We build robot welding cells for frame and seat makers. Their fixtures are crowded and outside torch cables catch on them, so we need a six-axis arc welding robot with its torch cable led through the forearm. It comes complete with wire feeder, gas-cooled torch and spool holder; controller and welding source are separate.

1. Volume is 1,500 a year. It is a middle-priced product.
2. It reaches at least 1,250 mm from the turning axis to the wrist centre. It carries 3 kg on the tool flange, torch included, centred up to 300 mm from the wrist centre and 100 mm off the last axis.
3. It turns at least ±150° on its base, and welds once round a ring in one pass.
4. Speeds are at least 170°/s for the three main axes, 350°/s for the next two and 500°/s for the last.
5. The wire returns to a taught point within ±0.1 mm.
6. It weighs under 170 kg without wire.
7. The part of the forearm that enters a fixture is at most 180 mm wide.
8. The torch runs at 350 A, 60 % duty, on 1.2 mm wire from 15 kg S 300 spools: 300 mm across, 100 to 103 mm wide, 50.5 mm bore, driving hole 44.5 mm off centre.
9. If the torch hits something, it gives way, stops the robot and returns to place.
10. A fitter can change the torch cable in the cell without opening a gearbox.
11. It stands on our risers: four M16 on a 260 mm square.
12. Our cabinet supplies three-phase 200 V, 1,500 W on average, 24 V for brakes and 5 V for position sensors. The arm must hold itself when power fails.
13. It works in spatter, fume and grinding dust at 0 to 45 °C.

We have sheet metal, machining, turning, welding and coating in house. Suppliers cover every usual kind of casting, forging, moulding, extrusion, gear cutting, heat treatment and printing.

## Design

**Where the cable wants to go**

The cable decides this robot, so I lay it out first. A 350 A torch cable is about 20 mm thick, and the wrist motors' harness beside it needs another 9 mm. The hole through the forearm must therefore pass at least 29 mm; I give it 40.

The feeder could stand on the floor. The wire would then be pushed through some 2.9 m of hose that flexes with three axes before it even reached the forearm. I put the feeder behind the elbow with its rolls on the roll axis. The torch cable is then 1,030 mm long and enters the forearm straight. The price is feeder weight on the arm, but it hangs behind the elbow and partly balances the forearm.

**Reach, and what it costs at the shoulder**

The shoulder is 150 mm in front of the turning axis and the lower arm is 614 mm long. The roll axis lies 200 mm above the elbow, with the wrist 640 mm forward. Stretched, that gives 150 + 614 + √(640² + 200²) = 1,434 mm.

My mass estimates are 16 kg for the lower arm, 24 for the elbow, 10 for the feeder, 8 for the fork, 3 for the yoke and 3 of payload. With their levers the shoulder holds 9.81 × (16×0.31 + 24×0.67 + 10×0.39 + 8×1.03 + 3×1.43 + 3×1.58) = 414 N m fully stretched. That is not the worst pose. With the lower arm level and the forearm lowered until the wrist is at 1,250 mm, the feeder swings outward: 9.81 × (16×0.31 + 24×0.72 + 10×0.65 + 8×0.95 + 3×1.25 + 3×1.40) = 434 N m.

I choose a cycloidal reducer of 121:1, rated 412 N m and 1,029 N m at peak, with its own main bearings. The worst pose is about 5 % over its rating, so work with the lower arm level costs it life. A balancer would relieve it, but adds mass and fills the space beside the arm. Strength asks for no larger reducer, for the rating sets life. Such reducers are usually rated for 6,000 hours at 15 rpm; if this one never left the worst pose, it would still last 6,000 × (412/434)^(10/3), or about 5,000 hours, less what acceleration takes. The turning axis uses the same 412 N m reducer and 1.3 kW motor. The elbow has a smaller reducer, 245/612 N m, with 450 W.

The motors have torque in hand: 8.3 × 121 = 1,004 N m at the two large axes, so the reducers set the limit. At 210°/s the motor turns 210/6 × 121 = 4,235 rpm, under its 4,500.

The lower arm stands on the right only. A two-sided arm would need a second bearing at each end and would box in the elbow. One-sided, it carries about 48 kg hanging 135 mm beside it, a twist of some 64 N m. An open channel is poor at that, so the cable way is cored and a 6 mm roof closes the middle of the arm to a box.

Six M12 screws join the arm to the shoulder reducer. At 55 kN each and a friction of 0.1 they hold 6 × 55,000 × 0.1 × 0.046 = 1,518 N m, above the 1,029 peak. Under bare screw heads the cast seat would see nearly 500 MPa. Hardened 24 mm washers bring it to about 180.

**Six drives round a hole**

For roll, a motor on the axis would block the cable. I set a 200 W motor 125 mm aside. Its belt, 40:64, turns a hollow sleeve that drives a large-bore strain wave set of 50:1. A fixed acetal tube keeps the cable off the fast sleeve. One crossed roller bearing, 70 × 100 × 13, carries the whole forearm; two spaced ball bearings would lengthen the barrel.

The wrist motors could sit behind the elbow and drive through concentric tubes. That would spare the harness, but the tubes need bearings round the cable way, and bend would need a bevel pair at the wrist, whose play shows at the wire. So both 100 W motors lie crosswise in the fork, below the cable, with a belt in each prong.

Bend is a 1:1 belt and a flat strain wave set of 80:1. Twist goes by belt 16:80, bevels 14:21 and spur gears 17:108, 47.6:1 in all, to a hollow flange. A twist motor on the yoke would put a 60 mm square, 91 mm long body exactly where fixtures are tightest.

Payload alone loads bend and roll with 3 × 9.81 × 0.3 = 8.8 N m, and about 13 with the yoke, against 19 rated. Twist sees 2.9 N m against 9. At full speed the roll and bend motors turn 5,333 rpm. The twist motor needs 4,765, plus 333 to follow the bend axis. All stay under 6,000.

The gears' backlash is 0.05 mm a pair: 4′ at the flange from the spur gears and 2′ from the bevels. The wire stands 86 mm off the twist axis, so 6′ is 0.15 mm of play there. Grinding the spur teeth would reduce it, at a cost I do not take for this price class. A point taught on one flank and reached on the other is then missed, so the spur wheel keeps its full width and needs a sprung twin beside it, with springs that outdo the payload's 2.9 N m. The twin's width, its springs and a longer pinion are still to be worked out. That would leave the bevels' 2′, or 0.05 mm, at the price of some friction and wear.

**What 1,500 a year allows**

Head, lower arm, elbow, fork and yoke are sand castings in aluminium A356 with cores for their rooms and cable ways, then milled. Welded boxes would need many pieces for the same shapes and would distort. The base is cast iron, where mass does least harm. Its foot is 300 mm square with four 18 mm holes on the customer's square.

The two fork covers are thin, 3 mm, and their notches need no machining, so they are die-cast in A380. Shafts and rings are turned. The feeder's case, the connector box and the spool's bracket and hood are laser-cut sheet, bent or rolled. Motors, reducers, belts, bearings, seals, wire drive and connectors are bought.

**A torch that may be hit**

The torch holder sits with three ball-headed pins in hardened cone seats. A spring of 21.5 N/mm, compressed 19 mm, presses it down with about 410 N. The pins stand on a 27.5 mm radius, so the holder tips at 410 × 0.0138 = 5.7 N m in its weakest direction. That is a side push of about 25 N at the wire. A series loop of three switches opens when the holder lifts or a wire breaks. A phenolic adapter insulates the torch from the robot.

The neck's copper tube is 13 mm outside and 9 inside, 69 mm². At 60 % duty 350 A heats like 271 A, or 3.9 A/mm².

**Hoses, building and service**

One hose brings current, gas and control from the floor, clamped at the head and twice on the lower arm so that separate loops serve turning and shoulder. It also carries two water hoses, parked on the elbow. The arm harness arrives finished and tested; split glands close round it, and only small plugs have to pass the narrow holes.

Assembly runs upward: base and head with the arm harness laid in them, lower arm, elbow with roll hub, then the forearm built on the bench, the roll drive from behind, wrist motors and plugs, covers, feeder and torch. To change the torch cable, the fitter takes off the torch mount, parts the switch plug, loosens one set screw through a capped hole, frees the other end at the feeder and draws the cable out. Its 24 mm end passes the 26 mm guard in the wrist.

**Against the brief**

The sprung spur wheel and stronger stops are not yet in the model below, and both hold up its release.

- Reach: met, 1,434 mm. Payload: held, though the worst pose is about 5 % over the shoulder reducer's rated torque. That is far under its peak, but its life isn't shown. It is to be worked out with acceleration over a welding cycle, then tested; if it falls short, a larger reducer is needed.
- Turning: met, ±170° as drawn; the thicker stops may take up to 20° of it at each end. Ring in one pass: met, the last axis has 400°.
- Speeds: met; 190°/s is the slowest main axis, then 400 and 600.
- Repeatability: missed with 0.15 mm of twist play, the largest risk; to be tested with the sprung wheel.
- Mass: met, 149 kg by estimate.
- Forearm width: met, 154 mm over the covers.
- 350 A at 60 %: to be tested for heat. The spool fits: the hub is 50.1 mm thick, its pin stands 44.5 mm off centre, and the nut closes down to 98 mm.
- Collision: the torch yields and resets by design; return accuracy is to be tested.
- Cable change: met, no gear room is opened.
- Risers: met. Supply voltages: met for the six axes, while the wire drive takes 42 V from the welding source; average power is to be tested.
- Holding without power: every axis motor has a spring-set brake; to be tested with the lower arm level.
- Spatter, dust and temperature: gear rooms and fork are sealed, while the feeder is closed without gaskets. Metal dust must not reach the connector box's 200 V, and its cable opening into the base measures 124 × 88 mm. So a slit rubber plate fills the opening round the harness. Silicone closes the plate's slit and edges, the gap round the wires, the box's joint to the base and its lids, which get a fresh bead after each opening. The turning axis's grease drain lies behind the plate, which is taken out to reach it and then sealed anew. Feeder and box are to be tested. Nothing yet shows that the motors, two of them shut in the fork, stay cool enough at 45 °C; their load has to be worked out against the maker's derating.
- Volume: met, castings, turning and laser cutting suit 1,500 a year. Middle price: not costed; the parts list must be priced before release.

Some weak spots stay open. The torch cable twists up to 350° each way and the supply hose bends tightly, so both are wearing parts. How long they last is to be tested; if too briefly, the cable must be more supple and the hose's loops wider. A full-speed runaway comes near the strength of the stops and overloads the reducer; afterwards the pad is renewed and casting and reducer are inspected. So the stops fall short and need thicker rubber and stronger noses, to be worked out for full speed, load and reach; this costs some swing. The feeder shelf has the least fatigue margin, an estimated 105 MPa of amplitude against 165, and needs a test.

design.py (build123d, millimetres) builds the pieces and their assembly, and ends with product, the parts list, where each made piece names the folder of its shop programs. Its other words: bodies: what moves as one, the first standing still; joins: how the copies of a body hold; joints: a tree, each at 0 in the pose drawn; holds_by: the pair that keeps a setting, or hand, or load; stops: copies that meet at the end of a range; couples: gears, screws, belts and cables; cables: drawn only; order: each copy with the way it comes from, and how far; show: about six seconds of the product at work; stands: false if it is held, hung or bolted down; mounted: what a wall, door or bench holds; yearly: how many are made in a year; spec: the ratings, loads, sizes and flows of such a product; drives: what moves each axis; tools: tool points with their payload; unit: two parts of one bought reducer or screw; harnesses: wires and cables with their ends, holds and runs, cut to length. Part 1 of 6:

FILE: design.py
"""Six-axis arc welding robot with the torch cable through its forearm, with feeder, torch and spool holder."""

import math
from collections import namedtuple
from contextlib import contextmanager
from functools import cache

from build123d import *


# Link frames have x forward, y to the robot's left and z up.
# A feature is cut from a side ("+Y"), beginning at a level on that axis; its points are the other two coordinates.
# An outline is a list of corners (u, v) or (u, v, radius).
Skim = namedtuple("Skim", "name way level corners stock")
Pocket = namedtuple("Pocket", "name way level corners depth lead", defaults=[0])
Bore = namedtuple("Bore", "name way level points d depth lead", defaults=[0])
Spigot = namedtuple("Spigot", "name way level points d depth clear")
BackFace = namedtuple("BackFace", "name way level points d depth through")
Drill = namedtuple("Drill", "name way level points d depth reamed", defaults=[False])
Tap = namedtuple("Tap", "name way level points d depth pitch", defaults=[None])
Sink = namedtuple("Sink", "name way level points d depth mouth")
Around = namedtuple("Around", "cut angles")  # a feature repeated round the z axis
# A turned piece begins at z = start; each step is (d, to z), or (d, d, to z) for a cone. Grooves are (d, from z, to z).
Turned = namedtuple("Turned", "start outside inside grooves", defaults=[(), ()])
# A flange folds along from-to, with the base on its left; each fold is (angle, straight length). Its lips are flanges on its last leg.
Sheet = namedtuple("Sheet", "t radius axis level corners flanges", defaults=[()])
Flange = namedtuple("Flange", "start end folds lips", defaults=[()])
NeckTube = namedtuple("NeckTube", "d wall start end")
Stop = namedtuple("Stop", "width length height cheek pitch")
Motor = namedtuple("Motor", "side corner pilot pilot_h pcd hole flange stator brake length cap shaft shaft_l key")
Cycloid = namedtuple("Cycloid", "carrier pilot od flange_from flange_to case_to length pcd screw bolt_pcd bolt motor_at teeth")
Wave = namedtuple("Wave", "od width pcd screws pitch_d depth boss boss_t bore boss_pcd boss_screws boss_screw hub hub_from hub_to screw shaft flats")
Pulley = namedtuple("Pulley", "teeth blank grooves shaft flats")


def polar(radius, angle, centre=(0, 0)):
    return centre[0] + radius * math.cos(math.radians(angle)), centre[1] + radius * math.sin(math.radians(angle))


def ring(pcd, count, first=0, centre=(0, 0)):
    return [polar(pcd / 2, first + 360 * k / count, centre) for k in range(count)]


def grid(us, vs):
    return [(u, v) for u in us for v in vs]


def rect(u0, u1, v0, v1, radius=0):
    return [(u0, v0, radius), (u1, v0, radius), (u1, v1, radius), (u0, v1, radius)]


def disc(d, centre=(0, 0)):
    return rect(centre[0] - d / 2, centre[0] + d / 2, centre[1] - d / 2, centre[1] + d / 2, d / 2)


def swung(corners, angle, centre=(0, 0)):
    """The corners turned about the origin and then shifted to centre."""
    return [(*polar(math.hypot(c[0], c[1]), angle + math.degrees(math.atan2(c[1], c[0])), centre), *c[2:]) for c in corners]


def sense(way):
    return 1 if way[0] == "+" else -1


def span(way, near, far):
    return sorted((sense(way) * near, sense(way) * far))


def pitch_radius(teeth):
    return teeth * BELT_PITCH / (2 * math.pi)


def pulley_d(teeth):
    return round(2 * (pitch_radius(teeth) - BELT_LAND), 2)


def centres(belt):
    """The distance between the two pulleys."""
    half = (belt["teeth"] - (belt["driven"] + belt["motor"]) / 2) * BELT_PITCH / 4
    return half + math.sqrt(half ** 2 - pitch_radius(belt["driven"] - belt["motor"]) ** 2 / 2)


def stop_screws(stop, at=(0, 0)):
    return grid(at[:1], (at[1] - stop.pitch / 2, at[1] + stop.pitch / 2))


def reducer_seat(name, way, carrier_face, centre, gear, motor, above):
    """All that seats a cycloidal reducer and its motor, cut from the reducer's side."""
    def level(z):
        return carrier_face - sense(way) * z
    face, wall = level(gear.flange_to), gear.motor_at - gear.flange_to
    thread = int(motor.hole - 0.5)
    screws = ring(motor.pcd, 4, 45, centre)
    return [Bore(f"{name} reducer face", way, level(gear.flange_to - above), [centre], gear.od + 12, above),
            Bore(f"{name} O-ring seat", way, face, [centre], gear.pilot + 2 * O_RING_ROOM[0], O_RING_ROOM[1]),
            Bore(f"{name} reducer pilot", way, level(gear.flange_to + O_RING_ROOM[1]), [centre], gear.pilot + PILOT_PLAY, gear.case_to - gear.flange_to - 1, LEAD_IN),
            Bore(f"{name} gear room", way, face, [centre], gear.carrier + 4, gear.length - gear.flange_to + 3),
            Bore(f"{name} motor pilot", way, level(gear.length + 3), [centre], motor.pilot + PILOT_PLAY, gear.motor_at - gear.length + 1, LEAD_IN),
            BackFace(f"{name} motor face", way, level(gear.motor_at), [centre], motor.corner + 3, 6, motor.pilot),
            Tap(f"{name} reducer screws", way, face, ring(gear.pcd, CASE_SCREWS, 0, centre), gear.screw, 3 * gear.screw - 1),
            Drill(f"{name} motor screw relief", way, face, screws, motor.hole, wall - 3 * thread),
            Tap(f"{name} motor screws", way, level(gear.motor_at - 3 * thread), screws, thread, 3 * thread + 3)]


def grease_outlet(name, way, seat, at, depth):
    """A spot face, an M6 thread and the way into a gear room. Its plug is out while the room is greased."""
    return [Bore(f"{name} grease outlet seat", way, seat + sense(way) * 5, [at], 9, 5), Drill(f"{name} grease outlet", way, seat, [at], 4, depth),
            Tap(f"{name} grease outlet plug", way, seat, [at], 6, 8)]


# ---- Axes
SHOULDER = (150, 450)
LOWER_ARM = 614
ELBOW_RISE = 200
FOREARM = 640
WRIST_OFFSET = 30
FLANGE_FACE = 210
POSE = dict(S=0, L=-16, U=-31, R=36.5, B=23, T=75)  # from lower arm upright, forearm level, flange down
RANGE = dict(S=(-170, 170), L=(-90, 155), U=(-85, 100), R=(-150, 150), B=(-45, 180), T=(-200, 200))

# ---- Shop sizes
CENTRE = [(0, 0)]
DRAFT = 1.2
STOCK = 2
LEAD_IN = 0.5
EDGE = 0.3
PILOT_PLAY, SHAFT_GRIP, SEAT_GRIP, BOND_GAP = 0.04, 0.01, 0.012, 0.03  # H8 pilots, k5 journals, pressed seat pins, seats for retaining compound
SEAT_PLAY = 0.02  # G6 seats, in which an outer ring floats
NIP = 0.2  # a clamped bearing ring stands so far proud of its seat
ZERO_PIN, WRIST_ZERO_PIN = 6, 4  # mastering pins join reamed holes in both links, with S at -90 and every other axis at 0
CLINCH_NUT = {3: (4.2, 6.3, 1.5), 4: (5.4, 7.9, 2)}  # hole, body, height
CLINCH_HOLE = CLINCH_NUT[4][0]
O_RING_CORD = 2
O_RING_ROOM = (1.6, 2.6)
COARSE = {3: 0.5, 4: 0.7, 5: 0.8, 6: 1, 8: 1.25, 10: 1.5, 12: 1.75, 16: 2}
CAP_HEAD = {3: (5.5, 2.5), 4: (7, 3), 5: (8.5, 4), 6: (10, 5), 8: (13, 6), 10: (16, 8), 12: (18, 10)}  # ISO 4762: head, key
BUTTON_HEAD = {3: (5.7, 1.65, 2), 4: (7.6, 2.2, 2.5), 5: (9.5, 2.75, 3), 6: (10.5, 3.3, 4)}  # ISO 7380: head, height, key
SUNK_HEAD = 2.24  # ISO 10642: head, in diameters
WASHERS = {"Washer M4": (4.3, 9, 0.8), "Large washer M6": (6.4, 18, 1.6), "Toothed washer M4": (4.3, 8, 0.5), "Toothed washer M6": (6.4, 11, 0.7),
           "Washer M6": (6.4, 12, 1.6), "Washer M8": (8.4, 16, 1.6), "Hardened washer M10": (10.5, 20, 2), "Hardened washer M12": (13, 24, 2.5)}  # ISO 7089, ISO 7093, DIN 6798
WRIST_SHAFT, FLAT_DEPTH = 8, 1
FLAT_SIDES, FLAT_PLAY = ("+X", "-X"), {1: 0.01, 2: 0.05}  # by the number of flats; a hub on two flats is bonded

# ---- Bought drives
LARGE_MOTOR = Motor(side=130, corner=165, pilot=110, pilot_h=5, pcd=145, hole=9, flange=12, stator=100, brake=130, length=168, cap=84, shaft=19, shaft_l=38, key=6)
ELBOW_MOTOR = Motor(side=90, corner=116, pilot=80, pilot_h=3, pcd=100, hole=6.6, flange=9, stator=88, brake=110, length=139, cap=80, shaft=14, shaft_l=24, key=5)
WRIST_MOTOR = Motor(side=60, corner=80, pilot=50, pilot_h=3, pcd=70, hole=4.5, flange=6, stator=52, brake=72, length=91, cap=48, shaft=8, shaft_l=24.4, key=0)
ROLL_MOTOR = WRIST_MOTOR._replace(flange=6.5, stator=42, brake=61, length=90, cap=58, shaft=11, shaft_l=24)
SMALL_MOTOR_SCREWS = ring(WRIST_MOTOR.pcd, 4, 45)
ROLL_LEADS = dict(power=(8, 53), encoder=(8, 76))  # where they leave the side that faces the barrel
WRIST_MOTOR_FLAT = 15.5  # from the flange to where the shaft's flat begins
WRIST_SOCKETS = dict(power=(34.5, 9, 40), encoder=(33.5, -10, 44))  # mouths, which face the flange
SOCKET_D, SOCKET_H, SOCKET_BACK = 18, 12, 15
PLUG_D, PLUG_H, PLUG_TAIL = 24, 30, 26
LARGE_CYCLOID = Cycloid(carrier=118, pilot=130, od=159, flange_from=22, flange_to=42, case_to=57, length=65, pcd=148, screw=6, bolt_pcd=92, bolt=12, motor_at=112, teeth=16)
ELBOW_CYCLOID = Cycloid(carrier=94, pilot=113, od=133, flange_from=22, flange_to=40, case_to=54, length=62, pcd=124, screw=5, bolt_pcd=70, bolt=10, motor_at=90, teeth=13)
CASE_SCREWS = 12
CARRIER_DOWEL = (8, 20)  # on the bolt circle, between two bolts; half of it stands in the lower arm
CYCLOID_PINS, CYCLOID_SPUR = 40, 3
CYCLOID_RATIO = 1 + CYCLOID_SPUR * CYCLOID_PINS
ROLL_WAVE = Wave(od=135, width=13, pcd=116, screws=12, pitch_d=101.6, depth=14, boss=68, boss_t=4, bore=47, boss_pcd=57, boss_screws=6, boss_screw=6, hub=54, hub_from=2, hub_to=13.5,
                 screw=5, shaft=50 + SHAFT_GRIP, flats=2)
BEND_WAVE = Wave(od=70, width=6, pcd=62, screws=12, pitch_d=50.8, depth=8, boss=33, boss_t=3, bore=18, boss_pcd=26, boss_screws=12, boss_screw=3, hub=14, hub_from=-3, hub_to=3.5,
                 screw=3, shaft=WRIST_SHAFT, flats=1)
ROLL_RATIO, BEND_RATIO, WAVE_PLAY = 50, 80, 0.01  # H6/h6 on the circular splines and the bend cap
BELT_PITCH, BELT_BACK, BELT_LAND = 3, 0.8, 0.38  # 3M round-tooth belts
BELT_TOOTH = [(-0.85, 0), (-0.4, 1.1), (0.4, 1.1), (0.85, 0)]
ROLL_BELT = dict(teeth=136, width=9, driven=64, motor=40)
BEND_BELT = dict(teeth=232, width=6, driven=24, motor=24)
TWIST_BELT = dict(teeth=320, width=6, driven=80, motor=16)
MOTOR_PLATE_T, PLATE_TRAVEL = 4, 2  # each belt is tensioned by sliding its motor's plate
PLATE_SLOT = rect(-PLATE_TRAVEL - 2.25, PLATE_TRAVEL + 2.25, -2.25, 2.25, 2.25)
# Every ball bearing has two lip seals (2RS); those on the bend axis close the grease rooms toward the belts.
# The journals of the miniature bearings and both seats of the two clamped crossed rollers are transition fits, drawn at their nominal size
BEARINGS = {"RB7013": (70, 100, 13), "6810": (50, 65, 7), "6808": (40, 52, 7), "6800": (10, 19, 5), "688": (8, 16, 5), "685": (5, 11, 5),
            "crossed roller": (60, 76, 8)}
BALL_TRACK = 0.8
BONDED_SEAT = {size: BEARINGS[size][1] + BOND_GAP for size in ("6810", "6808", "688")}
# Stops lie just past both ends of S and L and the lower end of U; the other ends are the controller's.
# A cast nose takes the blow, through a cheek of the 90 Shore A rubber pad that caps it. The screws only keep the pad on.
SMALL_STOP, ELBOW_STOP, LARGE_STOP = Stop(20, 30, 13, 4, 16), Stop(20, 44, 13, 4, 26), Stop(28, 46, 32, 6, 18)
STOP_CROWN, STOP_GAP, STOP_LEAN = 3, 1, 3.5  # the pads are open at their ends, which lean by so many degrees
CLIP_BAND, CLIP_WIDTH, CLIP_REACH = 1.5, 12, 7
MAIN_CLIP, HOSE_CLIP, WRIST_CLIP = 16, 23.5, 9
GROMMETS, GROMMET_WALL = dict(Head=(40, 16), Elbow=(22, 14)), 1.5  # hole, length
# The arm harness comes finished. It is laid in the head, and its two ends, which carry only small plugs, are fed down to the base and out through the gland's hole.
# A hinged gland at the head, and a split bush between the halves of the elbow's cover, close round it
GLAND_THREAD, GLAND_BORE, GLAND_LENGTH, GLAND_D, BUSH_NECK = 32, 19.5, 26, 35, 28

# ---- Base
FOOT, FOOT_H, FLOOR_H = 300, 18, 19
ANCHORS = grid((-130, 130), (-130, 130))
DRUM_D, DRUM_H, DRUM_WALL = 296, 164, 7
COLUMN_D, COLUMN_ROOM, COLUMN_CEILING = 138, 118, 46
S_CARRIER = 68
S_BOLT_SEAT = 48
S_BOLT_TURN = 30
S_BOLTS = ring(LARGE_CYCLOID.bolt_pcd, 6, S_BOLT_TURN)
S_DRAIN, S_DRAIN_SEAT = (0, 58), -67.5  # behind the connector box and the window seal, which is sealed anew after draining
BOX_FACE, BOX_BACK, BOX_HALF, BOX_LOW, BOX_HIGH = -151, -270, 80, 10, 130
BOX_PAD = rect(BOX_FACE - 5, -80, -106, 106, 10)
STOP_RIB, STOP_BEAM = rect(BOX_FACE - 4, -134, -14, 14, 3), [(-132, -54), (-132, 54), (-139, 30), (-139, -30)]  # the beam carries the stop over the window
BOX_SCREWS = grid((-93, 93), (32, 116))
S_STOP, S_ZERO = (0, 149), (-141, 11)
LOOP_R = 112
BASE_CLIP_AT = 112
BASE_CLIP = polar(LOOP_R - MAIN_CLIP / 2 - CLIP_REACH, BASE_CLIP_AT)
BASE_CLIP_SEAT = 23
FLOOR_DRAINS, FOOT_RELIEF = ring(200, 6, 15), (220, 5)
BASE_WINDOW = rect(-62, 62, 24, 112, 14)
# A rubber plate shuts the window, so that no metal dust reaches the connector box. It is slit, to go round the arm harness
WINDOW_HARNESS = (-10, 52)
WINDOW_SEAL = Sheet(4, 0, "X", BOX_FACE, BASE_WINDOW)
WINDOW_SEAL_CUTS = [Bore("harness hole", "-X", BOX_FACE, [WINDOW_HARNESS], MAIN_CLIP + 2, WINDOW_SEAL.t),
                    Pocket("slit", "-X", BOX_FACE, rect(WINDOW_HARNESS[0] - 0.2, WINDOW_HARNESS[0] + 0.2, BASE_WINDOW[0][1] - 1, WINDOW_HARNESS[1]), WINDOW_SEAL.t)]
# The inlet's earth is screwed to the casting inside the box; the site's earth strap goes on a bare spot outside.
FRAME_EARTH, SITE_EARTH, SITE_EARTH_SEAT = (-70, 112), (-137, -91), BOX_HIGH + 2
BASE_DRAINS = Drill("drain holes", "+Z", FLOOR_H, FLOOR_DRAINS, 7, 15)
BASE_CUTS = [
    Skim("foot", "-Z", 0, rect(-160, 160, -160, 160), STOCK + 1),
    Drill("anchor holes", "-Z", 0, ANCHORS, 18, FOOT_H + 1),
    Drill("dowel holes", "-Z", 0, grid((134,), (-98, 98)), 12, FOOT_H + 3, True),
    Bore("bolt seats", "-Z", COLUMN_CEILING - 4, S_BOLTS, 20, S_BOLT_SEAT - COLUMN_CEILING + 4),
    Drill("carrier bolts", "+Z", S_CARRIER, S_BOLTS, 13.5, 24),
    Drill("grease way", "+Z", S_CARRIER, CENTRE, 13.5, 11),
    Skim("rim", "+Z", DRUM_H, rect(-160, 160, -160, 160), STOCK + 1),
    Bore("carrier pilot", "+Z", S_CARRIER + 3, CENTRE, LARGE_CYCLOID.carrier + PILOT_PLAY, 3, LEAD_IN),
    Bore("earth spot", "+Z", SITE_EARTH_SEAT + STOCK, [SITE_EARTH], 16, STOCK),
    Tap("site earth screw", "+Z", SITE_EARTH_SEAT, [SITE_EARTH], 6, 13),
    Drill("mastering pin", "+Z", DRUM_H, [S_ZERO], ZERO_PIN, 12, True),
    Tap("clip screw", "-Z", FOOT_RELIEF[1], [BASE_CLIP], 5, BASE_CLIP_SEAT - 3)]
BASE_HOLES = [
    Tap("box screws", "-X", BOX_FACE, BOX_SCREWS, 5, 16),
    Tap("frame earth screw", "-X", BOX_FACE, [FRAME_EARTH], 6, 13),
    Tap("stop pad screws", "-X", BOX_FACE - SMALL_STOP.height, stop_screws(SMALL_STOP, S_STOP), 6, 13),
    Drill("grease drain", "-X", S_DRAIN_SEAT - 1, [S_DRAIN], 6, 66),
    Tap("drain plug", "-X", S_DRAIN_SEAT - 1, [S_DRAIN], 10, 14)]
BOX = Sheet(2, 2, "X", BOX_BACK, rect(4 - BOX_HALF, BOX_HALF - 4, BOX_LOW, BOX_HIGH), [
    Flange((BOX_HALF - 4, BOX_LOW), (BOX_HALF - 4, BOX_HIGH), [(90, BOX_FACE - BOX_BACK - 8), (-90, 19)]),
    Flange((4 - BOX_HALF, BOX_HIGH), (4 - BOX_HALF, BOX_LOW), [(90, BOX_FACE - BOX_BACK - 8), (-90, 19)])])
BOX_MID = (BOX_LOW + BOX_HIGH) / 2
LID_SCREWS_X, LID_SCREW_IN = (-250, -170), 13
INLETS = [(-44, BOX_MID), (26, BOX_MID)]  # room for two hoods of 58 over their levers
INLET_SCREWS = grid((-16, 16), (-41.5, 41.5))  # size 10B bulkhead housing
INLET_FLANGE, INLET_CUTOUT, INLET_H, INLET_DEPTH = rect(-21.5, 21.5, -46.5, 46.5, 4), rect(-17.5, 17.5, -33, 33, 2), 28, 14
BOARD = (90, 70, 1.6)
BOARD_AT = (-208, BOX_MID)
BOARD_HOLES = grid((-40, 40), (-30, 30))
STANDOFF = 8
BATTERY_AT = (-200, BOX_MID)
EARTH_AT, LUG_T = (-240, 42), 0.8
BATTERY = (32, 54, 16)
BATTERY_STUDS = grid((-24, 24), (0,))
BOX_STUDS = swung(BATTERY_STUDS, 0, BATTERY_AT) + [EARTH_AT]
SOCKET_NUTS = [p for at in INLETS for p in swung(INLET_SCREWS, 0, at)]
BOX_CUTS = [
    *[Pocket("socket", "-X", BOX_BACK, swung(INLET_CUTOUT, 0, at), 2) for at in INLETS],
    Drill("socket nuts", "-X", BOX_BACK, SOCKET_NUTS, CLINCH_HOLE, 2),
    *[Drill("lid screws", way, sense(way) * BOX_HALF, grid(LID_SCREWS_X, (BOX_LOW + LID_SCREW_IN, BOX_HIGH - LID_SCREW_IN)), 4.5, 2) for way in ("+Y", "-Y")],
    Drill("base screws", "+X", BOX_FACE, BOX_SCREWS, 6, 2),
    Drill("standoffs", "+Y", BOX_HALF, swung(BOARD_HOLES, 0, BOARD_AT), 4.2, 2),
    Drill("battery and earth studs", "-Y", -BOX_HALF, BOX_STUDS, 4, 2)]
LID = Sheet(2, 2, "Z", 0, rect(BOX_BACK + 2.3, BOX_FACE, 6 - BOX_HALF, BOX_HALF - 6), [
    Flange((BOX_BACK + 6, 6 - BOX_HALF), (BOX_FACE, 6 - BOX_HALF), [(90, 16)]),
    Flange((BOX_FACE, BOX_HALF - 6), (BOX_BACK + 6, BOX_HALF - 6), [(90, 16)])])
LID_CUTS = [Drill("nuts", way, sense(way) * (BOX_HALF - 2), grid(LID_SCREWS_X, (LID_SCREW_IN,)), CLINCH_HOLE, 2) for way in ("+Y", "-Y")]

# ---- Turning head
HEAD_WALL = 10
HEAD_RIGHT, HEAD_LEFT = -79, 150
HEAD_SIDE = [(185, 172, 0), (260, 390, 200), (260, 560, 110), (40, 560, 110), (40, 347, 45), (-62, 347, 24), (-137, 246, 60), (-157, 172, 0)]
HEAD_FLARE = [(-20, 160), (139, 160), (232, 290, 400), (284, 410, 200), (286, 580), (-20, 580)]  # radius about the turning axis, height
HEAD_FRONT = [(HEAD_RIGHT, 160), (HEAD_LEFT, 160), (HEAD_LEFT, 385, 150), (112, 570), (HEAD_RIGHT, 570)]
HEAD_EDGE = 8
SKIRT_D, SKIRT_LOW, SKIRT_HIGH, HEAD_FLOOR = 344, 167, 198, 183
NECK_D = 168
S_FACE = S_CARRIER + LARGE_CYCLOID.flange_to
S_WELL = [(-112, 250, 0), (72, 250, 0), (72, 400, 0), (-112, 400, 0)]
S_WELL_Y = (-68, 86)
L_CARRIER = -105
L_MOTOR = L_CARRIER + LARGE_CYCLOID.motor_at
L_POCKET = [(98, 328, 20), (188, 328, 20), (238, 424, 85), (238, 547, 90), (64, 547, 80), (64, 400, 90)]
L_CABLE_WAY, L_CABLE_WAY_Y = rect(74, 140, 300, 350, 8), (70, 132)
DRIVER_FLUTE = rect(-30, 6, -7, 7, 6)
REDUCER_ROOM = Turned(20, [(124, 54), (116, 65), (104, 135)])
# The lower arm's stop block ends its swing on a wall of the relief in front, and on a buttress behind.
L_STOP_HALF = LARGE_STOP.width / 2 + LARGE_STOP.cheek
LUG_RELIEF = swung([(L_STOP_HALF, 118, 6), (L_STOP_HALF, 240, 6), (-100, 240, 6), (-100, 88, 6), (-40, 116, 60)], -RANGE["L"][1] - 1, SHOULDER)
BACK_STOP = [*swung([(-L_STOP_HALF, 100, 0), (-L_STOP_HALF, 192, 4)], 2 - RANGE["L"][0], SHOULDER), (-56, 338, 0), (52, 338, 0)]
LUG_RELIEF_Y, BACK_STOP_Y = -32, (-78, -60)
EYE_LUG = [(100, 538, 0), (21, 538, 4), (21, 505, 6), (60, 478, 0)]
EYE_LUGS_Y = [(-32, -4), (72, 100)]
S_STOP_LUG = [(153, 150, 3), (194, 150, 6), (195, 206, 0), (153, 206, 0)]
S_STOP_WINGS = rect(177, 195.5, 149.5, 206, 4)  # they make the lug a T, outside the base's pad
SKIRT_BOSSES = [(rect(110, 176, 222, 244, 4), 0, 128), (rect(150, 196, 200, 234, 4), -22, 22), (S_STOP_LUG, -11, 11), (S_STOP_WINGS, -20, 20)]
L_ZERO = (-40, 88)
HEAD_MARK, HEAD_MARK_Y = swung(rect(102, 113, -9, 9, 2), 75, SHOULDER), (-71, 0)  # pad for the zero mark
ACCESS_FACE = 173
ACCESS = rect(-70, 74, 228, 310, 14)
ACCESS_OPENING = rect(-54, 58, 237, 301, 10)
ACCESS_SCREWS = grid((-62, 66), (246, 292))
SPOOL_AT = (-32, 490)
SPOOL_SEAT = 349
SPOOL_PAD = rect(SPOOL_AT[0] - 27, SPOOL_AT[0] + 27, 330, SPOOL_SEAT + 5, 3)
SPOOL_SCREWS = grid((SPOOL_AT[0],), (102, 128))
HEAD_CABLE_HOLE = polar(LOOP_R, 118)
HEAD_CLIP_AT = 80
HEAD_CLIP = polar(LOOP_R - MAIN_CLIP / 2 - CLIP_REACH, HEAD_CLIP_AT)
HEAD_CLIP_SEAT = 170
HEAD_GLAND = (104, 290)
TOOLING_HOLES, POCKET_DRAINS = grid((-26, 30), (248, 290)), grid((134, 172), (340,))
HEAD_NIPPLES = grid((SHOULDER[0],), (-10,))
NIPPLE_SEAT = 564
S_NIPPLE, S_NIPPLE_SEAT, S_GREASE_WAY = (-75, 0), S_CARRIER + LARGE_CYCLOID.motor_at, (0, 146)
NIPPLE_BOSS = rect(SHOULDER[0] - 12, SHOULDER[0] + 12, 552, NIPPLE_SEAT, 3)
HEAD_CUTS = [
    *reducer_seat("S", "-Z", S_CARRIER, (0, 0), LARGE_CYCLOID, LARGE_MOTOR, 5),
    Bore("cable hole", "-Z", SKIRT_LOW, [HEAD_CABLE_HOLE], GROMMETS["Head"][0], 20),
    Pocket("clip seat", "-Z", SKIRT_LOW, swung(rect(87, 130, -13, 13, 11), HEAD_CLIP_AT), HEAD_CLIP_SEAT - SKIRT_LOW),
    Tap("clip screw", "-Z", HEAD_CLIP_SEAT, [HEAD_CLIP], 5, 17),
    Drill("S mastering pin", "-Z", SKIRT_LOW, swung([S_ZERO], 90), ZERO_PIN, SKIRT_HIGH - SKIRT_LOW, True),
    Drill("L mastering pin", "-Y", HEAD_RIGHT, swung([L_ZERO], 0, SHOULDER), ZERO_PIN, 12, True),
    *reducer_seat("L", "-Y", L_CARRIER, SHOULDER, LARGE_CYCLOID, LARGE_MOTOR, 21),
    Tap("hose gland", "-Y", HEAD_RIGHT, [HEAD_GLAND], GLAND_THREAD, 14, 1.5),
    Skim("access face", "+Y", ACCESS_FACE, rect(-76, 80, 222, 316), STOCK + 1),
    Tap("access plate screws", "+Y", ACCESS_FACE, ACCESS_SCREWS, 5, 15),
    Pocket("spool bracket seat", "+Y", 143, rect(SPOOL_AT[0] - 42, SPOOL_AT[0] + 42, SPOOL_SEAT, SPOOL_SEAT + 26, 11), 60)]
HEAD_HOLES = [
    Tap("hose stay and tooling holes", "-Y", HEAD_RIGHT, TOOLING_HOLES, 8, 24),
    Drill("motor pocket drains", "-Y", HEAD_RIGHT, POCKET_DRAINS, 7.5, 90),
    Tap("eye bolts", "+Z", 538, [(38, (a + b) / 2) for a, b in EYE_LUGS_Y], 10, 18),
    Drill("grease way", "+Z", NIPPLE_SEAT, HEAD_NIPPLES, 5, 63),
    Tap("grease nipple", "+Z", NIPPLE_SEAT, HEAD_NIPPLES, 10, 8, 1)]
HEAD_LAST_HOLES = [
    Tap("spool bracket screws", "+Z", SPOOL_SEAT, SPOOL_SCREWS, 8, 18),
    Tap("cross hole plug", "-X", -NECK_D / 2, [S_GREASE_WAY], 6, 6.5),
    Drill("grease cross hole", "-X", -NECK_D / 2, [S_GREASE_WAY], 5, 31),
    Drill("grease way", "+Z", S_NIPPLE_SEAT, [S_NIPPLE], 4, S_NIPPLE_SEAT - S_GREASE_WAY[1] - 1),
    Tap("grease nipple", "+Z", S_NIPPLE_SEAT, [S_NIPPLE], 10, 8, 1)]
# A third clamp holds the supply hose beside the head's skirt, so that one loop takes up S and another L.
HEAD_HOSE_AT, HEAD_HOSE_TURN, HEAD_HOSE_SEAT = polar(270, -128), 32, 222
HOSE_CLAMP_SCREWS = grid((-31, 31), (0,))
HOSE_STAY_T, HOSE_STAY_R = 6, 9
HOSE_STAY_BEND = grid((44, -40), (HEAD_RIGHT - HOSE_STAY_T - HOSE_STAY_R,))
HOSE_STAY = Sheet(HOSE_STAY_T, HOSE_STAY_R, "Z", HEAD_HOSE_SEAT,
                  [*HOSE_STAY_BEND, (-40, -110), *swung([(-36, 20), (-42, 14), (-42, -14), (-36, -20)], HEAD_HOSE_TURN, HEAD_HOSE_AT), (44, -125)], [Flange(*HOSE_STAY_BEND, [(90, 66)])])
HOSE_STAY_CUTS = [Drill("head screws", "+Y", HEAD_RIGHT, TOOLING_HOLES, 9, HOSE_STAY_T),
                  Tap("clamp screws", "-Z", HEAD_HOSE_SEAT, swung(HOSE_CLAMP_SCREWS, HEAD_HOSE_TURN, HEAD_HOSE_AT), 5, HOSE_STAY_T + 2)]
ACCESS_PLATE = Sheet(2, 2, "Y", ACCESS_FACE + 2, ACCESS)
ACCESS_PLATE_CUTS = [Drill("screws", "+Y", ACCESS_FACE + 2, ACCESS_SCREWS, 5.5, 2)]

# ---- Lower arm, from the shoulder axis
U_CARRIER = -88
ARM_OUTER, ARM_PARTING, L_HUB_FACE, U_HUB_FACE = -164, -112, -131, -119
ARM_SIDE = [(-78, -78, 78), (78, -78, 78), (78, 25, 78), (62, 125, 200), (62, LOWER_ARM + 62, 62), (-62, LOWER_ARM + 62, 62), (-62, 125, 200), (-78, 25, 78)]
ARM_FRONT = [(L_CARRIER, -90), (L_CARRIER, 470, 80), (U_CARRIER, 522, 40), (U_CARRIER, 690), (U_HUB_FACE, 690), (U_HUB_FACE, 596, 60), (ARM_OUTER, 492, 60),
             (ARM_OUTER, 120, 40), (L_HUB_FACE, 76, 20), (L_HUB_FACE, -90)]
ARM_EDGE = 4
ARM_CELL_FLOOR, ARM_CHANNEL_FLOOR = -123, -132
ARM_CELLS = [
    [(0, 366, 6), (52, 388, 6), (52, 462, 6), (0, 484, 6), (-52, 462, 6), (-52, 388, 6)],
    [(0, 240, 6), (52, 262, 6), (52, 336, 6), (0, 356, 6), (-52, 336, 6), (-52, 262, 6)],
    *[[(s * 12, 361, 3), (s * 52, 345, 3), (s * 52, 378, 3)] for s in (-1, 1)],
    *[[(s * 5, 192, 5), (s * 52, 192, 5), (s * 52, 252, 5), (s * 5, 232, 5)] for s in (-1, 1)],
    [(25, 92, 6), (54, 80, 6), (52, 182, 6), (25, 182, 6)], [(-52, 104, 6), (-25, 104, 6), (-25, 182, 6), (-52, 182, 6)]]
ARM_WINDOWS = grid((0,), (301, 427))
# The cable way is cored. Its roof closes the arm to a box; only its narrow ends are open
ARM_ROOF, ARM_ROOF_T = (165, 455), 6
ARM_CHANNEL = [(-30, 40, 10), (20, 40, 10), (20, 175, 20), (40, 215, 20), (40, 405, 20), (20, 445, 20), (20, 600, 10), (-30, 600, 10), (-30, 445, 20), (-40, 405, 20),
               (-40, 215, 20), (-30, 175, 20)]
GATE_PAD, GATE_PAD_Y = rect(-12, 12, -79, -70, 2), (-127, -108)  # where the gate is cut off
L_STOP, L_STOP_FOOT, L_STOP_PLINTH = (0, 164), HEAD_RIGHT - 2, rect(-L_STOP_HALF - 1, L_STOP_HALF + 1, -36, 24, 3)
U_STOP, U_STOP_FOOT, U_STOP_PLINTH = (-8, 520), -82, rect(-15, 15, -23, 23, 3)
ARM_STOPS = [(LARGE_STOP, L_STOP, L_STOP_FOOT, L_STOP_PLINTH), (ELBOW_STOP, U_STOP, U_STOP_FOOT, U_STOP_PLINTH)]
U_ZERO_R, U_ZERO_ANGLE = 82, -65
ARM_MARKS = [(rect(58, 65, 547, 553, 1), -116, -92), (rect(64, 75, 72, 78, 1), -127, -109)]  # ribs for the zero marks
L_BOLT_SEAT, U_BOLT_SEAT = -119, -107
L_BOLTS, U_BOLTS = ring(LARGE_CYCLOID.bolt_pcd, 6), ring(ELBOW_CYCLOID.bolt_pcd, 6, 0, (0, LOWER_ARM))
L_DOWEL, U_DOWEL = (0, -LARGE_CYCLOID.bolt_pcd / 2), (0, LOWER_ARM - ELBOW_CYCLOID.bolt_pcd / 2)
DOWEL_SLOT = rect(-CARRIER_DOWEL[0] / 2 - 0.03, CARRIER_DOWEL[0] / 2 + 0.03, -5.5, 5.5, 3.5)  # it points at the pilot, so that the dowel only clocks the arm
ARM_RAILS = (-50, 50)
HOSE_CLAMPS_Z = (198, 406)
ARM_CLIPS = grid((-HOSE_CLIP / 2 - CLIP_REACH,), (150, 470))
ARM_PLUGS = grid((0,), (0, LOWER_ARM))
ARM_CUTS = [
    Bore("shoulder pilot", "+Y", L_CARRIER + 3, CENTRE, LARGE_CYCLOID.carrier + PILOT_PLAY, 3, LEAD_IN),
    Bore("elbow pilot", "+Y", U_CARRIER + 3, [(0, LOWER_ARM)], ELBOW_CYCLOID.carrier + PILOT_PLAY, 3, LEAD_IN),
    Bore("web holes", "+Y", ARM_CELL_FLOOR, ARM_WINDOWS, 28, 11),
    Drill("shoulder drain", "+Y", L_CARRIER, ARM_PLUGS[:1], 8.5, 28),
    Drill("elbow drain", "+Y", U_CARRIER, ARM_PLUGS[1:], 8.5, 33),
    Drill("shoulder bolts", "+Y", L_CARRIER, L_BOLTS, 13.5, 28),
    Drill("elbow bolts", "+Y", U_CARRIER, U_BOLTS, 11, 40),
    *[Pocket("carrier dowel", "+Y", face, swung(DOWEL_SLOT, 0, at), CARRIER_DOWEL[1] / 2 + 1) for face, at in ((L_CARRIER, L_DOWEL), (U_CARRIER, U_DOWEL))],
    Drill("L mastering pin", "+Y", L_CARRIER, [L_ZERO], ZERO_PIN, 40, True),
    Drill("U mastering pin", "+Y", U_CARRIER, [polar(U_ZERO_R, U_ZERO_ANGLE, (0, LOWER_ARM))], ZERO_PIN, 24, True),
    Drill("U mastering pin way", "-Y", -146, [polar(U_ZERO_R, U_ZERO_ANGLE, (0, LOWER_ARM))], 8, 36),
    *[Tap("stop pad screws", "+Y", foot + stop.height, stop_screws(stop, at), 6, 13) for stop, at, foot, _ in ARM_STOPS],
    Bore("shoulder bolt seats", "-Y", -132, L_BOLTS, 25, 132 + L_BOLT_SEAT),
    Bore("elbow bolt seats", "-Y", -133, U_BOLTS, 21, 133 + U_BOLT_SEAT),
    Tap("hose bracket screws", "-Y", ARM_OUTER, grid(ARM_RAILS, HOSE_CLAMPS_Z), 5, 12),
    Tap("clip screws", "-Y", ARM_CHANNEL_FLOOR, ARM_CLIPS, 5, 11)]
ARM_DRAINS = [Tap("shoulder grease drain", "-Y", L_HUB_FACE, ARM_PLUGS[:1], 10, 30), Tap("elbow grease drain", "-Y", U_HUB_FACE, ARM_PLUGS[1:], 10, 35)]
HOSE_D, HOSE_X, HOSE_CLAMP_H, HOSE_CLAMP_FLANGE, HOSE_CLAMP_HALF = 40, 32, 28, 72, 16
HOSE_BRACKET, HOSE_BRACKET_T = rect(-58, 70, -20, 20, 4), 12
HOSE_BRACKET_CUTS = [
    Bore("screw heads", "+Z", HOSE_BRACKET_T, grid(ARM_RAILS, (0,)), 10, 6),
    Drill("screws", "+Z", HOSE_BRACKET_T, grid(ARM_RAILS, (0,)), 5.5, HOSE_BRACKET_T + 1),
    Tap("clamp screws", "+Z", HOSE_BRACKET_T, swung(HOSE_CLAMP_SCREWS, 0, (HOSE_X, 0)), 5, HOSE_BRACKET_T + 2)]

# ---- Elbow housing, from the roll axis above the elbow axis
U_AXIS = (0, -ELBOW_RISE)
U_MOTOR = U_CARRIER + ELBOW_CYCLOID.motor_at
BARREL_BACK, BARREL_FRONT = 25, 149
BARREL = Turned(BARREL_BACK - 5, [(170, 89), (170, 161, 91), (161, 165, 94), (165, BARREL_FRONT + 5)])
ROLL_BEARING, ROLL_SHOULDERS = BARREL_FRONT - BEARINGS["RB7013"][2], (78, 92)
ROLL_SPLINE, CUP_ROOM, SPLINE_HOUSE = 115, 106, (152, 94)  # the circular spline's seat, and the ring that holds it: diameter, back
BARREL_ROOM = Turned(BARREL_BACK - 25, [(134, BARREL_BACK + 14), (134, 148, BARREL_BACK + 22), (148, 90), (148, 131, 96), (131, ROLL_SPLINE - 3.5), (131, 102, ROLL_SPLINE - 2), (102, 128.5),
                                        (102, 88, 130), (88, BARREL_FRONT + 25)])
TOP_PAD = rect(112, 144, 60, 97, 4)
APRON = [(140, -40, 0), (113, -128, 60), (86, -200, 7), (68, -200, 7), (62, -158, 20), (BARREL_BACK - 4, -122, 10), (BARREL_BACK - 4, -40, 0)]
APRON_ROOM = [(120, -45, 4), (103, -124, 10), (68, -148, 8), (34, -117, 8), (34, -82, 4), (46, -82, 4), (46, -45, 4)]
APRON_HALF = 76
ELBOW_LUG = [(70, -270, 70), (70, -150, 10), (40, -100, 10), (-73, -100, 8), (-73, -270, 70)]
LUG_ROOM = Turned(-52, [(107, -37), (92, -26), (74, U_MOTOR + 4)])
# The bulge is the case of the roll motor's pulley. The motor stands on its back, in a bay beside the barrel.
BULGE_ANGLE = -38
ROLL_MOTOR_AT = polar(centres(ROLL_BELT), BULGE_ANGLE)
BULGE = [(40, -25, 0), (143, -28, 51), (143, -131, 51), (40, -134, 0)]
BULGE_BACK, BULGE_FRONT, BULGE_EDGE, BULGE_WALL, BULGE_PLUG_D = 70, 114, 18, 6, 34
BELT_CASE, BELT_CASE_FRONT = swung([(40, -31), (112, -25), (112, 25), (40, 31)], BULGE_ANGLE), 93
MOTOR_BAY = [(60, -215, 0), (175, -215, 0), (175, 0, 0), (101, 0, 0), (60, -52, 8)]
ROLL_PLATE_SEAT = [(62, -140, 11), (156, -140, 11), (156, -16, 11), (91, -16, 11), (62, -53, 11)]
ROLL_PLATE_SCREWS = [(12, 38), (12, -38), (-14, -38)]
SIDE_BOX, SIDE_BOX_FACE = rect(36, 112, -118, -36, 10), -94  # cable box on the right
SIDE_BOX_OPENING = rect(49, 99, -105, -50, 12)
SIDE_COVER_SCREWS = grid((44, 104), (-110, -44))
ELBOW_GLAND = (74, -86)
ZERO_BOSS = swung(rect(56, 92, -13, 13, 4), U_ZERO_ANGLE, U_AXIS)
ZERO_HOLE, ZERO_BOSS_FACE, ZERO_BOSS_SEAT, R_ZERO = polar(U_ZERO_R, U_ZERO_ANGLE, U_AXIS), -40, -14, (0, 60)
ELBOW_NIPPLE, ELBOW_NIPPLE_SEAT = (0, -14), -270
APRON_SCREW, APRON_SCREW_SEAT = (32, -86), 123  # blanks a hole for accessories
SHELF_FACE = -70
SHELF_SCREWS = grid((-36, -10), (-124, -146))
RETAINER_SCREWS = ring(148, 8, 22.5)
BACK_PILOT, ROLL_COVER_SCREWS = 138, ring(153, 6, BULGE_ANGLE + 30)
ROLL_SPLINE_SCREWS = ring(ROLL_WAVE.pcd, ROLL_WAVE.screws)
ROLL_NIPPLE, ROLL_NIPPLE_SEAT, ROLL_OUTLET = (122, 15), -80, (122, -15)
ELBOW_CABLE_HOLE = (24, -100)
ELBOW_CUTS = [
    *reducer_seat("U", "-Y", U_CARRIER, U_AXIS, ELBOW_CYCLOID, ELBOW_MOTOR, 30),
    Skim("side box", "-Y", SIDE_BOX_FACE, rect(30, 118, -124, -30), STOCK + 1),
    Tap("side cover screws", "-Y", SIDE_BOX_FACE, SIDE_COVER_SCREWS, 4, 9),
    Drill("U mastering pin", "-Y", ZERO_BOSS_FACE, [ZERO_HOLE], ZERO_PIN, 8, True),
    Bore("roll grease nipple seat", "-Y", ROLL_NIPPLE_SEAT - 3, [ROLL_NIPPLE], 10, 3),
    Drill("roll grease way", "-Y", ROLL_NIPPLE_SEAT, [ROLL_NIPPLE], 4, 32),
    Tap("roll grease nipple", "-Y", ROLL_NIPPLE_SEAT, [ROLL_NIPPLE], 6, 8),
    Pocket("shipping bracket seat", "+Y", U_MOTOR, swung(rect(72, 104, -24, 24, 11), U_ZERO_ANGLE, U_AXIS), U_MOTOR - ZERO_BOSS_SEAT),
    Skim("front face", "+X", BARREL_FRONT - NIP, rect(-88, 88, -88, 88), 6),
    Bore("roll bearing seat", "+X", BARREL_FRONT - NIP, CENTRE, BEARINGS["RB7013"][1], BEARINGS["RB7013"][2] - NIP, LEAD_IN),
    Bore("roll bearing shoulder", "+X", ROLL_BEARING, CENTRE, ROLL_SHOULDERS[1], 8),
    Drill("R mastering pin", "+X", BARREL_FRONT - NIP, [R_ZERO], WRIST_ZERO_PIN, 8, True),
    Bore("inspection hole", "+X", BULGE_FRONT + 2, [ROLL_MOTOR_AT], BULGE_PLUG_D, 12),
    Bore("accessory screw seat", "+X", APRON_SCREW_SEAT + 7, [APRON_SCREW], 9, 7),
    Tap("accessory screw", "+X", APRON_SCREW_SEAT, [APRON_SCREW], 4, 7.5),
    Tap("retainer screws", "+X", BARREL_FRONT - NIP, RETAINER_SCREWS, 5, 12),
    Pocket("back face", "-X", BARREL_BACK - 5, [(-100, 100, 11), (-100, -88, 11), (16, -88, 0), (16, -135, 11), (100, -135, 11), (100, 100, 11)], 5),
    Bore("cover pilot", "-X", BARREL_BACK, CENTRE, BACK_PILOT + PILOT_PLAY, 18, LEAD_IN),
    Bore("circular spline seat", "-X", SPLINE_HOUSE[1], CENTRE, ROLL_WAVE.od, ROLL_SPLINE - SPLINE_HOUSE[1]),
    Bore("cup room", "-X", ROLL_SPLINE, CENTRE, CUP_ROOM, ROLL_WAVE.depth + 0.9),
    Tap("circular spline screws", "-X", ROLL_SPLINE, ROLL_SPLINE_SCREWS, ROLL_WAVE.screw, 14),
    Pocket("motor plate seat", "-X", BULGE_BACK - 5, ROLL_PLATE_SEAT, 5),
    Bore("pulley hole", "-X", BULGE_BACK, [ROLL_MOTOR_AT], 50, BULGE_WALL + 1),
    Tap("motor plate screws", "-X", BULGE_BACK, swung(ROLL_PLATE_SCREWS, 0, ROLL_MOTOR_AT), 4, 9.5),
    Drill("cable hole", "-X", BARREL_BACK - 5, [ELBOW_CABLE_HOLE], GROMMETS["Elbow"][0], 16),
    Tap("cover screws", "-X", BARREL_BACK, ROLL_COVER_SCREWS, 5, 12),
    Skim("shelf face", "-X", SHELF_FACE, rect(-54, 8, -240, -96), 4),
    Tap("shelf screws", "-X", SHELF_FACE, SHELF_SCREWS, 8, 17)]
ELBOW_HOLES = [
    Tap("shipping bracket screw", "+Y", ZERO_BOSS_SEAT, [ZERO_HOLE], 6, 17),
    Drill("roll grease outlet", "+Z", TOP_PAD[2][1], [ROLL_OUTLET], 4, 48),
    Tap("roll grease outlet plug", "+Z", TOP_PAD[2][1], [ROLL_OUTLET], 6, 9),
    Drill("grease way", "-Z", ELBOW_NIPPLE_SEAT, [ELBOW_NIPPLE], 5, 32),
    Tap("grease nipple", "-Z", ELBOW_NIPPLE_SEAT, [ELBOW_NIPPLE], 10, 8, 1)]
BUSH_NOTCH = (BUSH_NECK + 0.2) / 2
SIDE_COVER = Sheet(6, 6, "Y", SIDE_BOX_FACE, [
    SIDE_BOX[0], (ELBOW_GLAND[0], SIDE_BOX[0][1]),
    *swung([(0, -BUSH_NOTCH), (-BUSH_NOTCH, -BUSH_NOTCH, BUSH_NOTCH), (-BUSH_NOTCH, BUSH_NOTCH, BUSH_NOTCH), (0, BUSH_NOTCH)], 0, ELBOW_GLAND),
    (ELBOW_GLAND[0], SIDE_BOX[3][1]), SIDE_BOX[3]])  # one half; the other is the same, turned over
SIDE_COVER_CUTS = [Drill("screws", "+Y", SIDE_BOX_FACE, SIDE_COVER_SCREWS[:2], 4.5, 6)]

# ---- Roll drive, along the roll axis
# The axis is hollow: the torch cable and the wrist harness run straight through a guard tube, from the feeder to the fork.
# The motor's belt turns a sleeve round that tube, the sleeve a strain wave set, and the flexspline the fork's hub.
# A preloaded crossed roller bearing in the barrel's nose takes the forearm's tilting moment and thrust. Both its rings are clamped.
RETAINER_LIP, RETAINER_FRONT, ROLL_SEAL = 155.5, 157, (80, 90, 5)
ROLL_RETAINER = Turned(BARREL_FRONT, [(165, RETAINER_FRONT - 2), (165, 161, RETAINER_FRONT)], [(ROLL_SEAL[1], RETAINER_LIP), (ROLL_SEAL[0] + 4, RETAINER_FRONT)])
ROLL_RETAINER_CUTS = [Bore("screw heads", "+Z", RETAINER_FRONT, RETAINER_SCREWS, 10, 4.5), Drill("screws", "+Z", RETAINER_FRONT, RETAINER_SCREWS, 5.5, 8),
                      Drill("mastering pin way", "+Z", RETAINER_FRONT, [R_ZERO], WRIST_ZERO_PIN + 1, 8)]
HUB_REAR, HUB_NOSE, ROLL_BORE, ROLL_PASSAGE = ROLL_SPLINE + ROLL_WAVE.depth, BARREL_FRONT + 4 - NIP, 44, 40
NOSE_JOURNAL, GUARD_TUBE_D = BEARINGS["RB7013"][0], 43
ROLL_HUB = Turned(HUB_REAR - 3, [(ROLL_WAVE.bore - 0.02, HUB_REAR), (ROLL_WAVE.boss, HUB_REAR + 2), (ROLL_SHOULDERS[0], ROLL_BEARING), (NOSE_JOURNAL, HUB_NOSE)], [(GUARD_TUBE_D + 0.5, HUB_NOSE)])
# An O-ring in the hub turns on the guard tube, and keeps the grease out of the cable way
HUB_O_RING, HUB_CORD, HUB_GROOVE_D, HUB_GROOVE_WIDTH = ROLL_BEARING - 5, 1.5, 45.6, 2
HUB_GROOVE = (HUB_GROOVE_D, HUB_O_RING - HUB_GROOVE_WIDTH / 2, HUB_O_RING + HUB_GROOVE_WIDTH / 2)
FORK_SCREWS = ring(ROLL_WAVE.boss_pcd, ROLL_WAVE.boss_screws)

ROLL_HUB_CUTS = [Drill("fork screws", "+Z", HUB_NOSE, FORK_SCREWS, 6.6, HUB_NOSE - HUB_REAR + 0.5)]
# The bearing in the cap locates the sleeve; the outer ring of the one in the cover floats.
ROLL_CAP_FACE, ROLL_CAP_T = ROLL_SPLINE - ROLL_WAVE.width, 5
ROLL_RIM_ROOM = 1  # between the cap and the flexspline's rim
INPUT_JOURNAL, INPUT_BEARING_T = BEARINGS["6810"][0] + SHAFT_GRIP, BEARINGS["6810"][2]
INPUT_BEARINGS = (28, ROLL_SPLINE - ROLL_WAVE.hub_to - INPUT_BEARING_T)
ROLL_CAP = Turned(INPUT_BEARINGS[1] - 1, [(76, ROLL_CAP_FACE - ROLL_CAP_T), (ROLL_WAVE.od - PILOT_PLAY, ROLL_CAP_FACE)],
                  [(61, INPUT_BEARINGS[1]), (BONDED_SEAT["6810"], ROLL_CAP_FACE - ROLL_RIM_ROOM), (CUP_ROOM, ROLL_CAP_FACE)])
ROLL_CAP_CUTS = [Drill("screws", "+Z", ROLL_CAP_FACE, ROLL_SPLINE_SCREWS, 5.5, ROLL_CAP_T + 0.5)]
ROLL_TEETH, INPUT_COLLAR, INPUT_SEAT, INPUT_END = (80.4, 90.2), 92.5, 53, ROLL_SPLINE - ROLL_WAVE.hub_from
ROLL_SLEEVE = Turned(INPUT_BEARINGS[0], [(INPUT_JOURNAL, INPUT_BEARINGS[0] + INPUT_BEARING_T), (50.9, ROLL_TEETH[0]), (INPUT_SEAT, INPUT_COLLAR), (54.5, INPUT_BEARINGS[1]),
                                         (INPUT_JOURNAL, INPUT_END)], [(GUARD_TUBE_D + 1.5, INPUT_END)])
ROLL_SLEEVE_FLATS = [(ROLL_TEETH[0] - 3, INPUT_COLLAR, INPUT_SEAT), (INPUT_BEARINGS[1] + INPUT_BEARING_T, INPUT_END + 3, ROLL_WAVE.shaft)]
# One pulley has its flange in front of the belt, the other behind it. The large one is drawn from its collar backward.
ROLL_PULLEY_TEETH = [INPUT_COLLAR - x for x in ROLL_TEETH[::-1]]
ROLL_PULLEY = Pulley(ROLL_BELT["driven"], Turned(0, [(66, ROLL_PULLEY_TEETH[0]), (pulley_d(ROLL_BELT["driven"]), ROLL_PULLEY_TEETH[1])], [(50.5, ROLL_PULLEY_TEETH[1])]),
                     ROLL_PULLEY_TEETH, INPUT_SEAT, 2)
ROLL_MOTOR_FACE = BULGE_BACK - MOTOR_PLATE_T
ROLL_MOTOR_FLAT = 11  # from the flange to where the shaft's flat begins
ROLL_MOTOR_PULLEY = Pulley(ROLL_BELT["motor"], Turned(ROLL_MOTOR_FACE + ROLL_MOTOR_FLAT, [(43, ROLL_TEETH[0]), (pulley_d(ROLL_BELT["motor"]), ROLL_TEETH[1])], [(8.5, ROLL_TEETH[1])]),
                           ROLL_TEETH, ROLL_MOTOR.shaft, 1)
ROLL_END_WASHER = (3.2, 16, 1)
ROLL_PLATE = Sheet(MOTOR_PLATE_T, 4, "Z", 0, [(-30, -46, 6), (22, -47, 10), (36, -24, 20), (36, 22, 20), (17, 47, 8), (-4, 47, 8), (-30, 27, 6)])
ROLL_PLATE_CUTS = [Bore("motor pilot", "+Z", MOTOR_PLATE_T, CENTRE, ROLL_MOTOR.pilot + 0.3, MOTOR_PLATE_T),
                   *[Pocket("tensioning slot", "+Z", MOTOR_PLATE_T, swung(PLATE_SLOT, BULGE_ANGLE, p), MOTOR_PLATE_T) for p in ROLL_PLATE_SCREWS],
                   Tap("motor screws", "+Z", MOTOR_PLATE_T, SMALL_MOTOR_SCREWS, 4, MOTOR_PLATE_T + 2)]
ROLL_COVER_BACK, GUARD_SEAT = BARREL_BACK - 6, 44
ROLL_COVER = Turned(ROLL_COVER_BACK, [(164, BARREL_BACK), (BACK_PILOT - 0.02, BARREL_BACK + 3), (76, INPUT_BEARINGS[0] + INPUT_BEARING_T)],
                    [(GUARD_SEAT, INPUT_BEARINGS[0] - 1), (BEARINGS["6810"][1] + SEAT_PLAY, INPUT_BEARINGS[0] + INPUT_BEARING_T)])
GUARD_FLANGE_D, GUARD_FLANGE_T, GUARD_SCREWS = 64, 5.5, ring(56, 3, 45)  # the harness comes in between two of the screws
ROLL_COVER_CUTS = [Drill("screws", "-Z", ROLL_COVER_BACK, ROLL_COVER_SCREWS, 5.5, BARREL_BACK - ROLL_COVER_BACK + 0.5),
                   Tap("guard tube screws", "-Z", ROLL_COVER_BACK, GUARD_SCREWS, 3, 5.5)]
GUARD_TUBE = Turned(ROLL_COVER_BACK - GUARD_FLANGE_T, [(GUARD_FLANGE_D, ROLL_COVER_BACK), (GUARD_SEAT + 0.08, INPUT_BEARINGS[0] - 1), (GUARD_TUBE_D, ROLL_BEARING - 1.6),
                                                       (GUARD_TUBE_D, GUARD_TUBE_D - 2 * LEAD_IN, ROLL_BEARING)],
                    [(49, 43, ROLL_COVER_BACK - 3), (43, ROLL_PASSAGE, ROLL_COVER_BACK), (ROLL_PASSAGE, ROLL_BEARING)])
GUARD_TUBE_CUTS = [Drill("screws", "-Z", GUARD_TUBE.start, GUARD_SCREWS, 3.4, GUARD_FLANGE_T + 1)]

# ---- Fork, from the bend axis
FORK_RIM, COVER_FACE, COVER_WALL = 60.5, 77, 3
GASKET_T, GASKET_SQUEEZED = 1, 0.8
COVER_RIM, COVER_SEAT, COVER_EDGE = FORK_RIM + GASKET_SQUEEZED, 66, 6
FORK_ROOT = [(-320, 1, 300), (-468, -3, 40), (-468, -93, 26), (-335, -95, 400)]
FORK_SIDES = {"+Y": [(55, 66, 54), *FORK_ROOT, (55, -50, 54)], "-Y": [(46, 52, 45), (-230, 16.6, 200), *FORK_ROOT, (-231, -83, 200), (46, -39, 45)]}
FORK_WALL = 4.5
# Each cover screw: x, z and the way its notch opens
ROOT_NOTCHES = [(-276, 3, 100), (-377, -6, 92), (-462.5, -55, 180), (-354, -89, 270), (-252, -80, 277)]
COVER_NOTCHES = {"+Y": [(49.5, 6, 5), (-71, 38.5, 100), (-174, 20.5, 100), *ROOT_NOTCHES, (-149.5, -68, 277), (-40, -55.5, 277)],
                 "-Y": [(40.5, 5, 5), (-70, 31.5, 97), (-174, 18, 97), *ROOT_NOTCHES, (-149.5, -64.5, 279), (-40, -47, 279)]}
COVER_SCREWS = {way: [notch[:2] for notch in notches] for way, notches in COVER_NOTCHES.items()}
FORK_FLANGE = Turned(BARREL_FRONT - FOREARM - 4, [(ROLL_SEAL[0] + 4, -486), (ROLL_SEAL[0] + 4, 132, -484), (132, -464)])
FORK_HUB = BARREL_FRONT - FOREARM
GUSSET = [(-290, -6, 0), (-440, 50, 80), (-474, 52, 0), (-474, -40, 0), (-290, -20, 0)]
GUSSET_HALF, GUSSET_PLUG = 41, (-450, 26)
RIGHT_PRONG, LEFT_PRONG = -34, 52
FORK_GAP = [(90, RIGHT_PRONG), (-218, RIGHT_PRONG, 4), (-228, -27, 4), (-246, -27, 8), (-246, 30, 8), (-160, 30, 30), (-108, LEFT_PRONG, 20), (90, LEFT_PRONG)]
# Where the yoke sweeps them, the prongs' inner faces are cast with stock and milled: each from this x, at this y, toward the gap
PRONG_FACES, PRONG_TOP = [(-75, RIGHT_PRONG, 1), (-100, LEFT_PRONG, -1)], 70
PRONG_CUTS = [Pocket("prong face", way, sense(way) * PRONG_TOP, rect(x - 11, 72, *sorted((y, y + 25 * side)), 11), PRONG_TOP + 1) for way in ("+Z", "-Z") for x, y, side in PRONG_FACES]
CHANNEL_FLOOR = -13
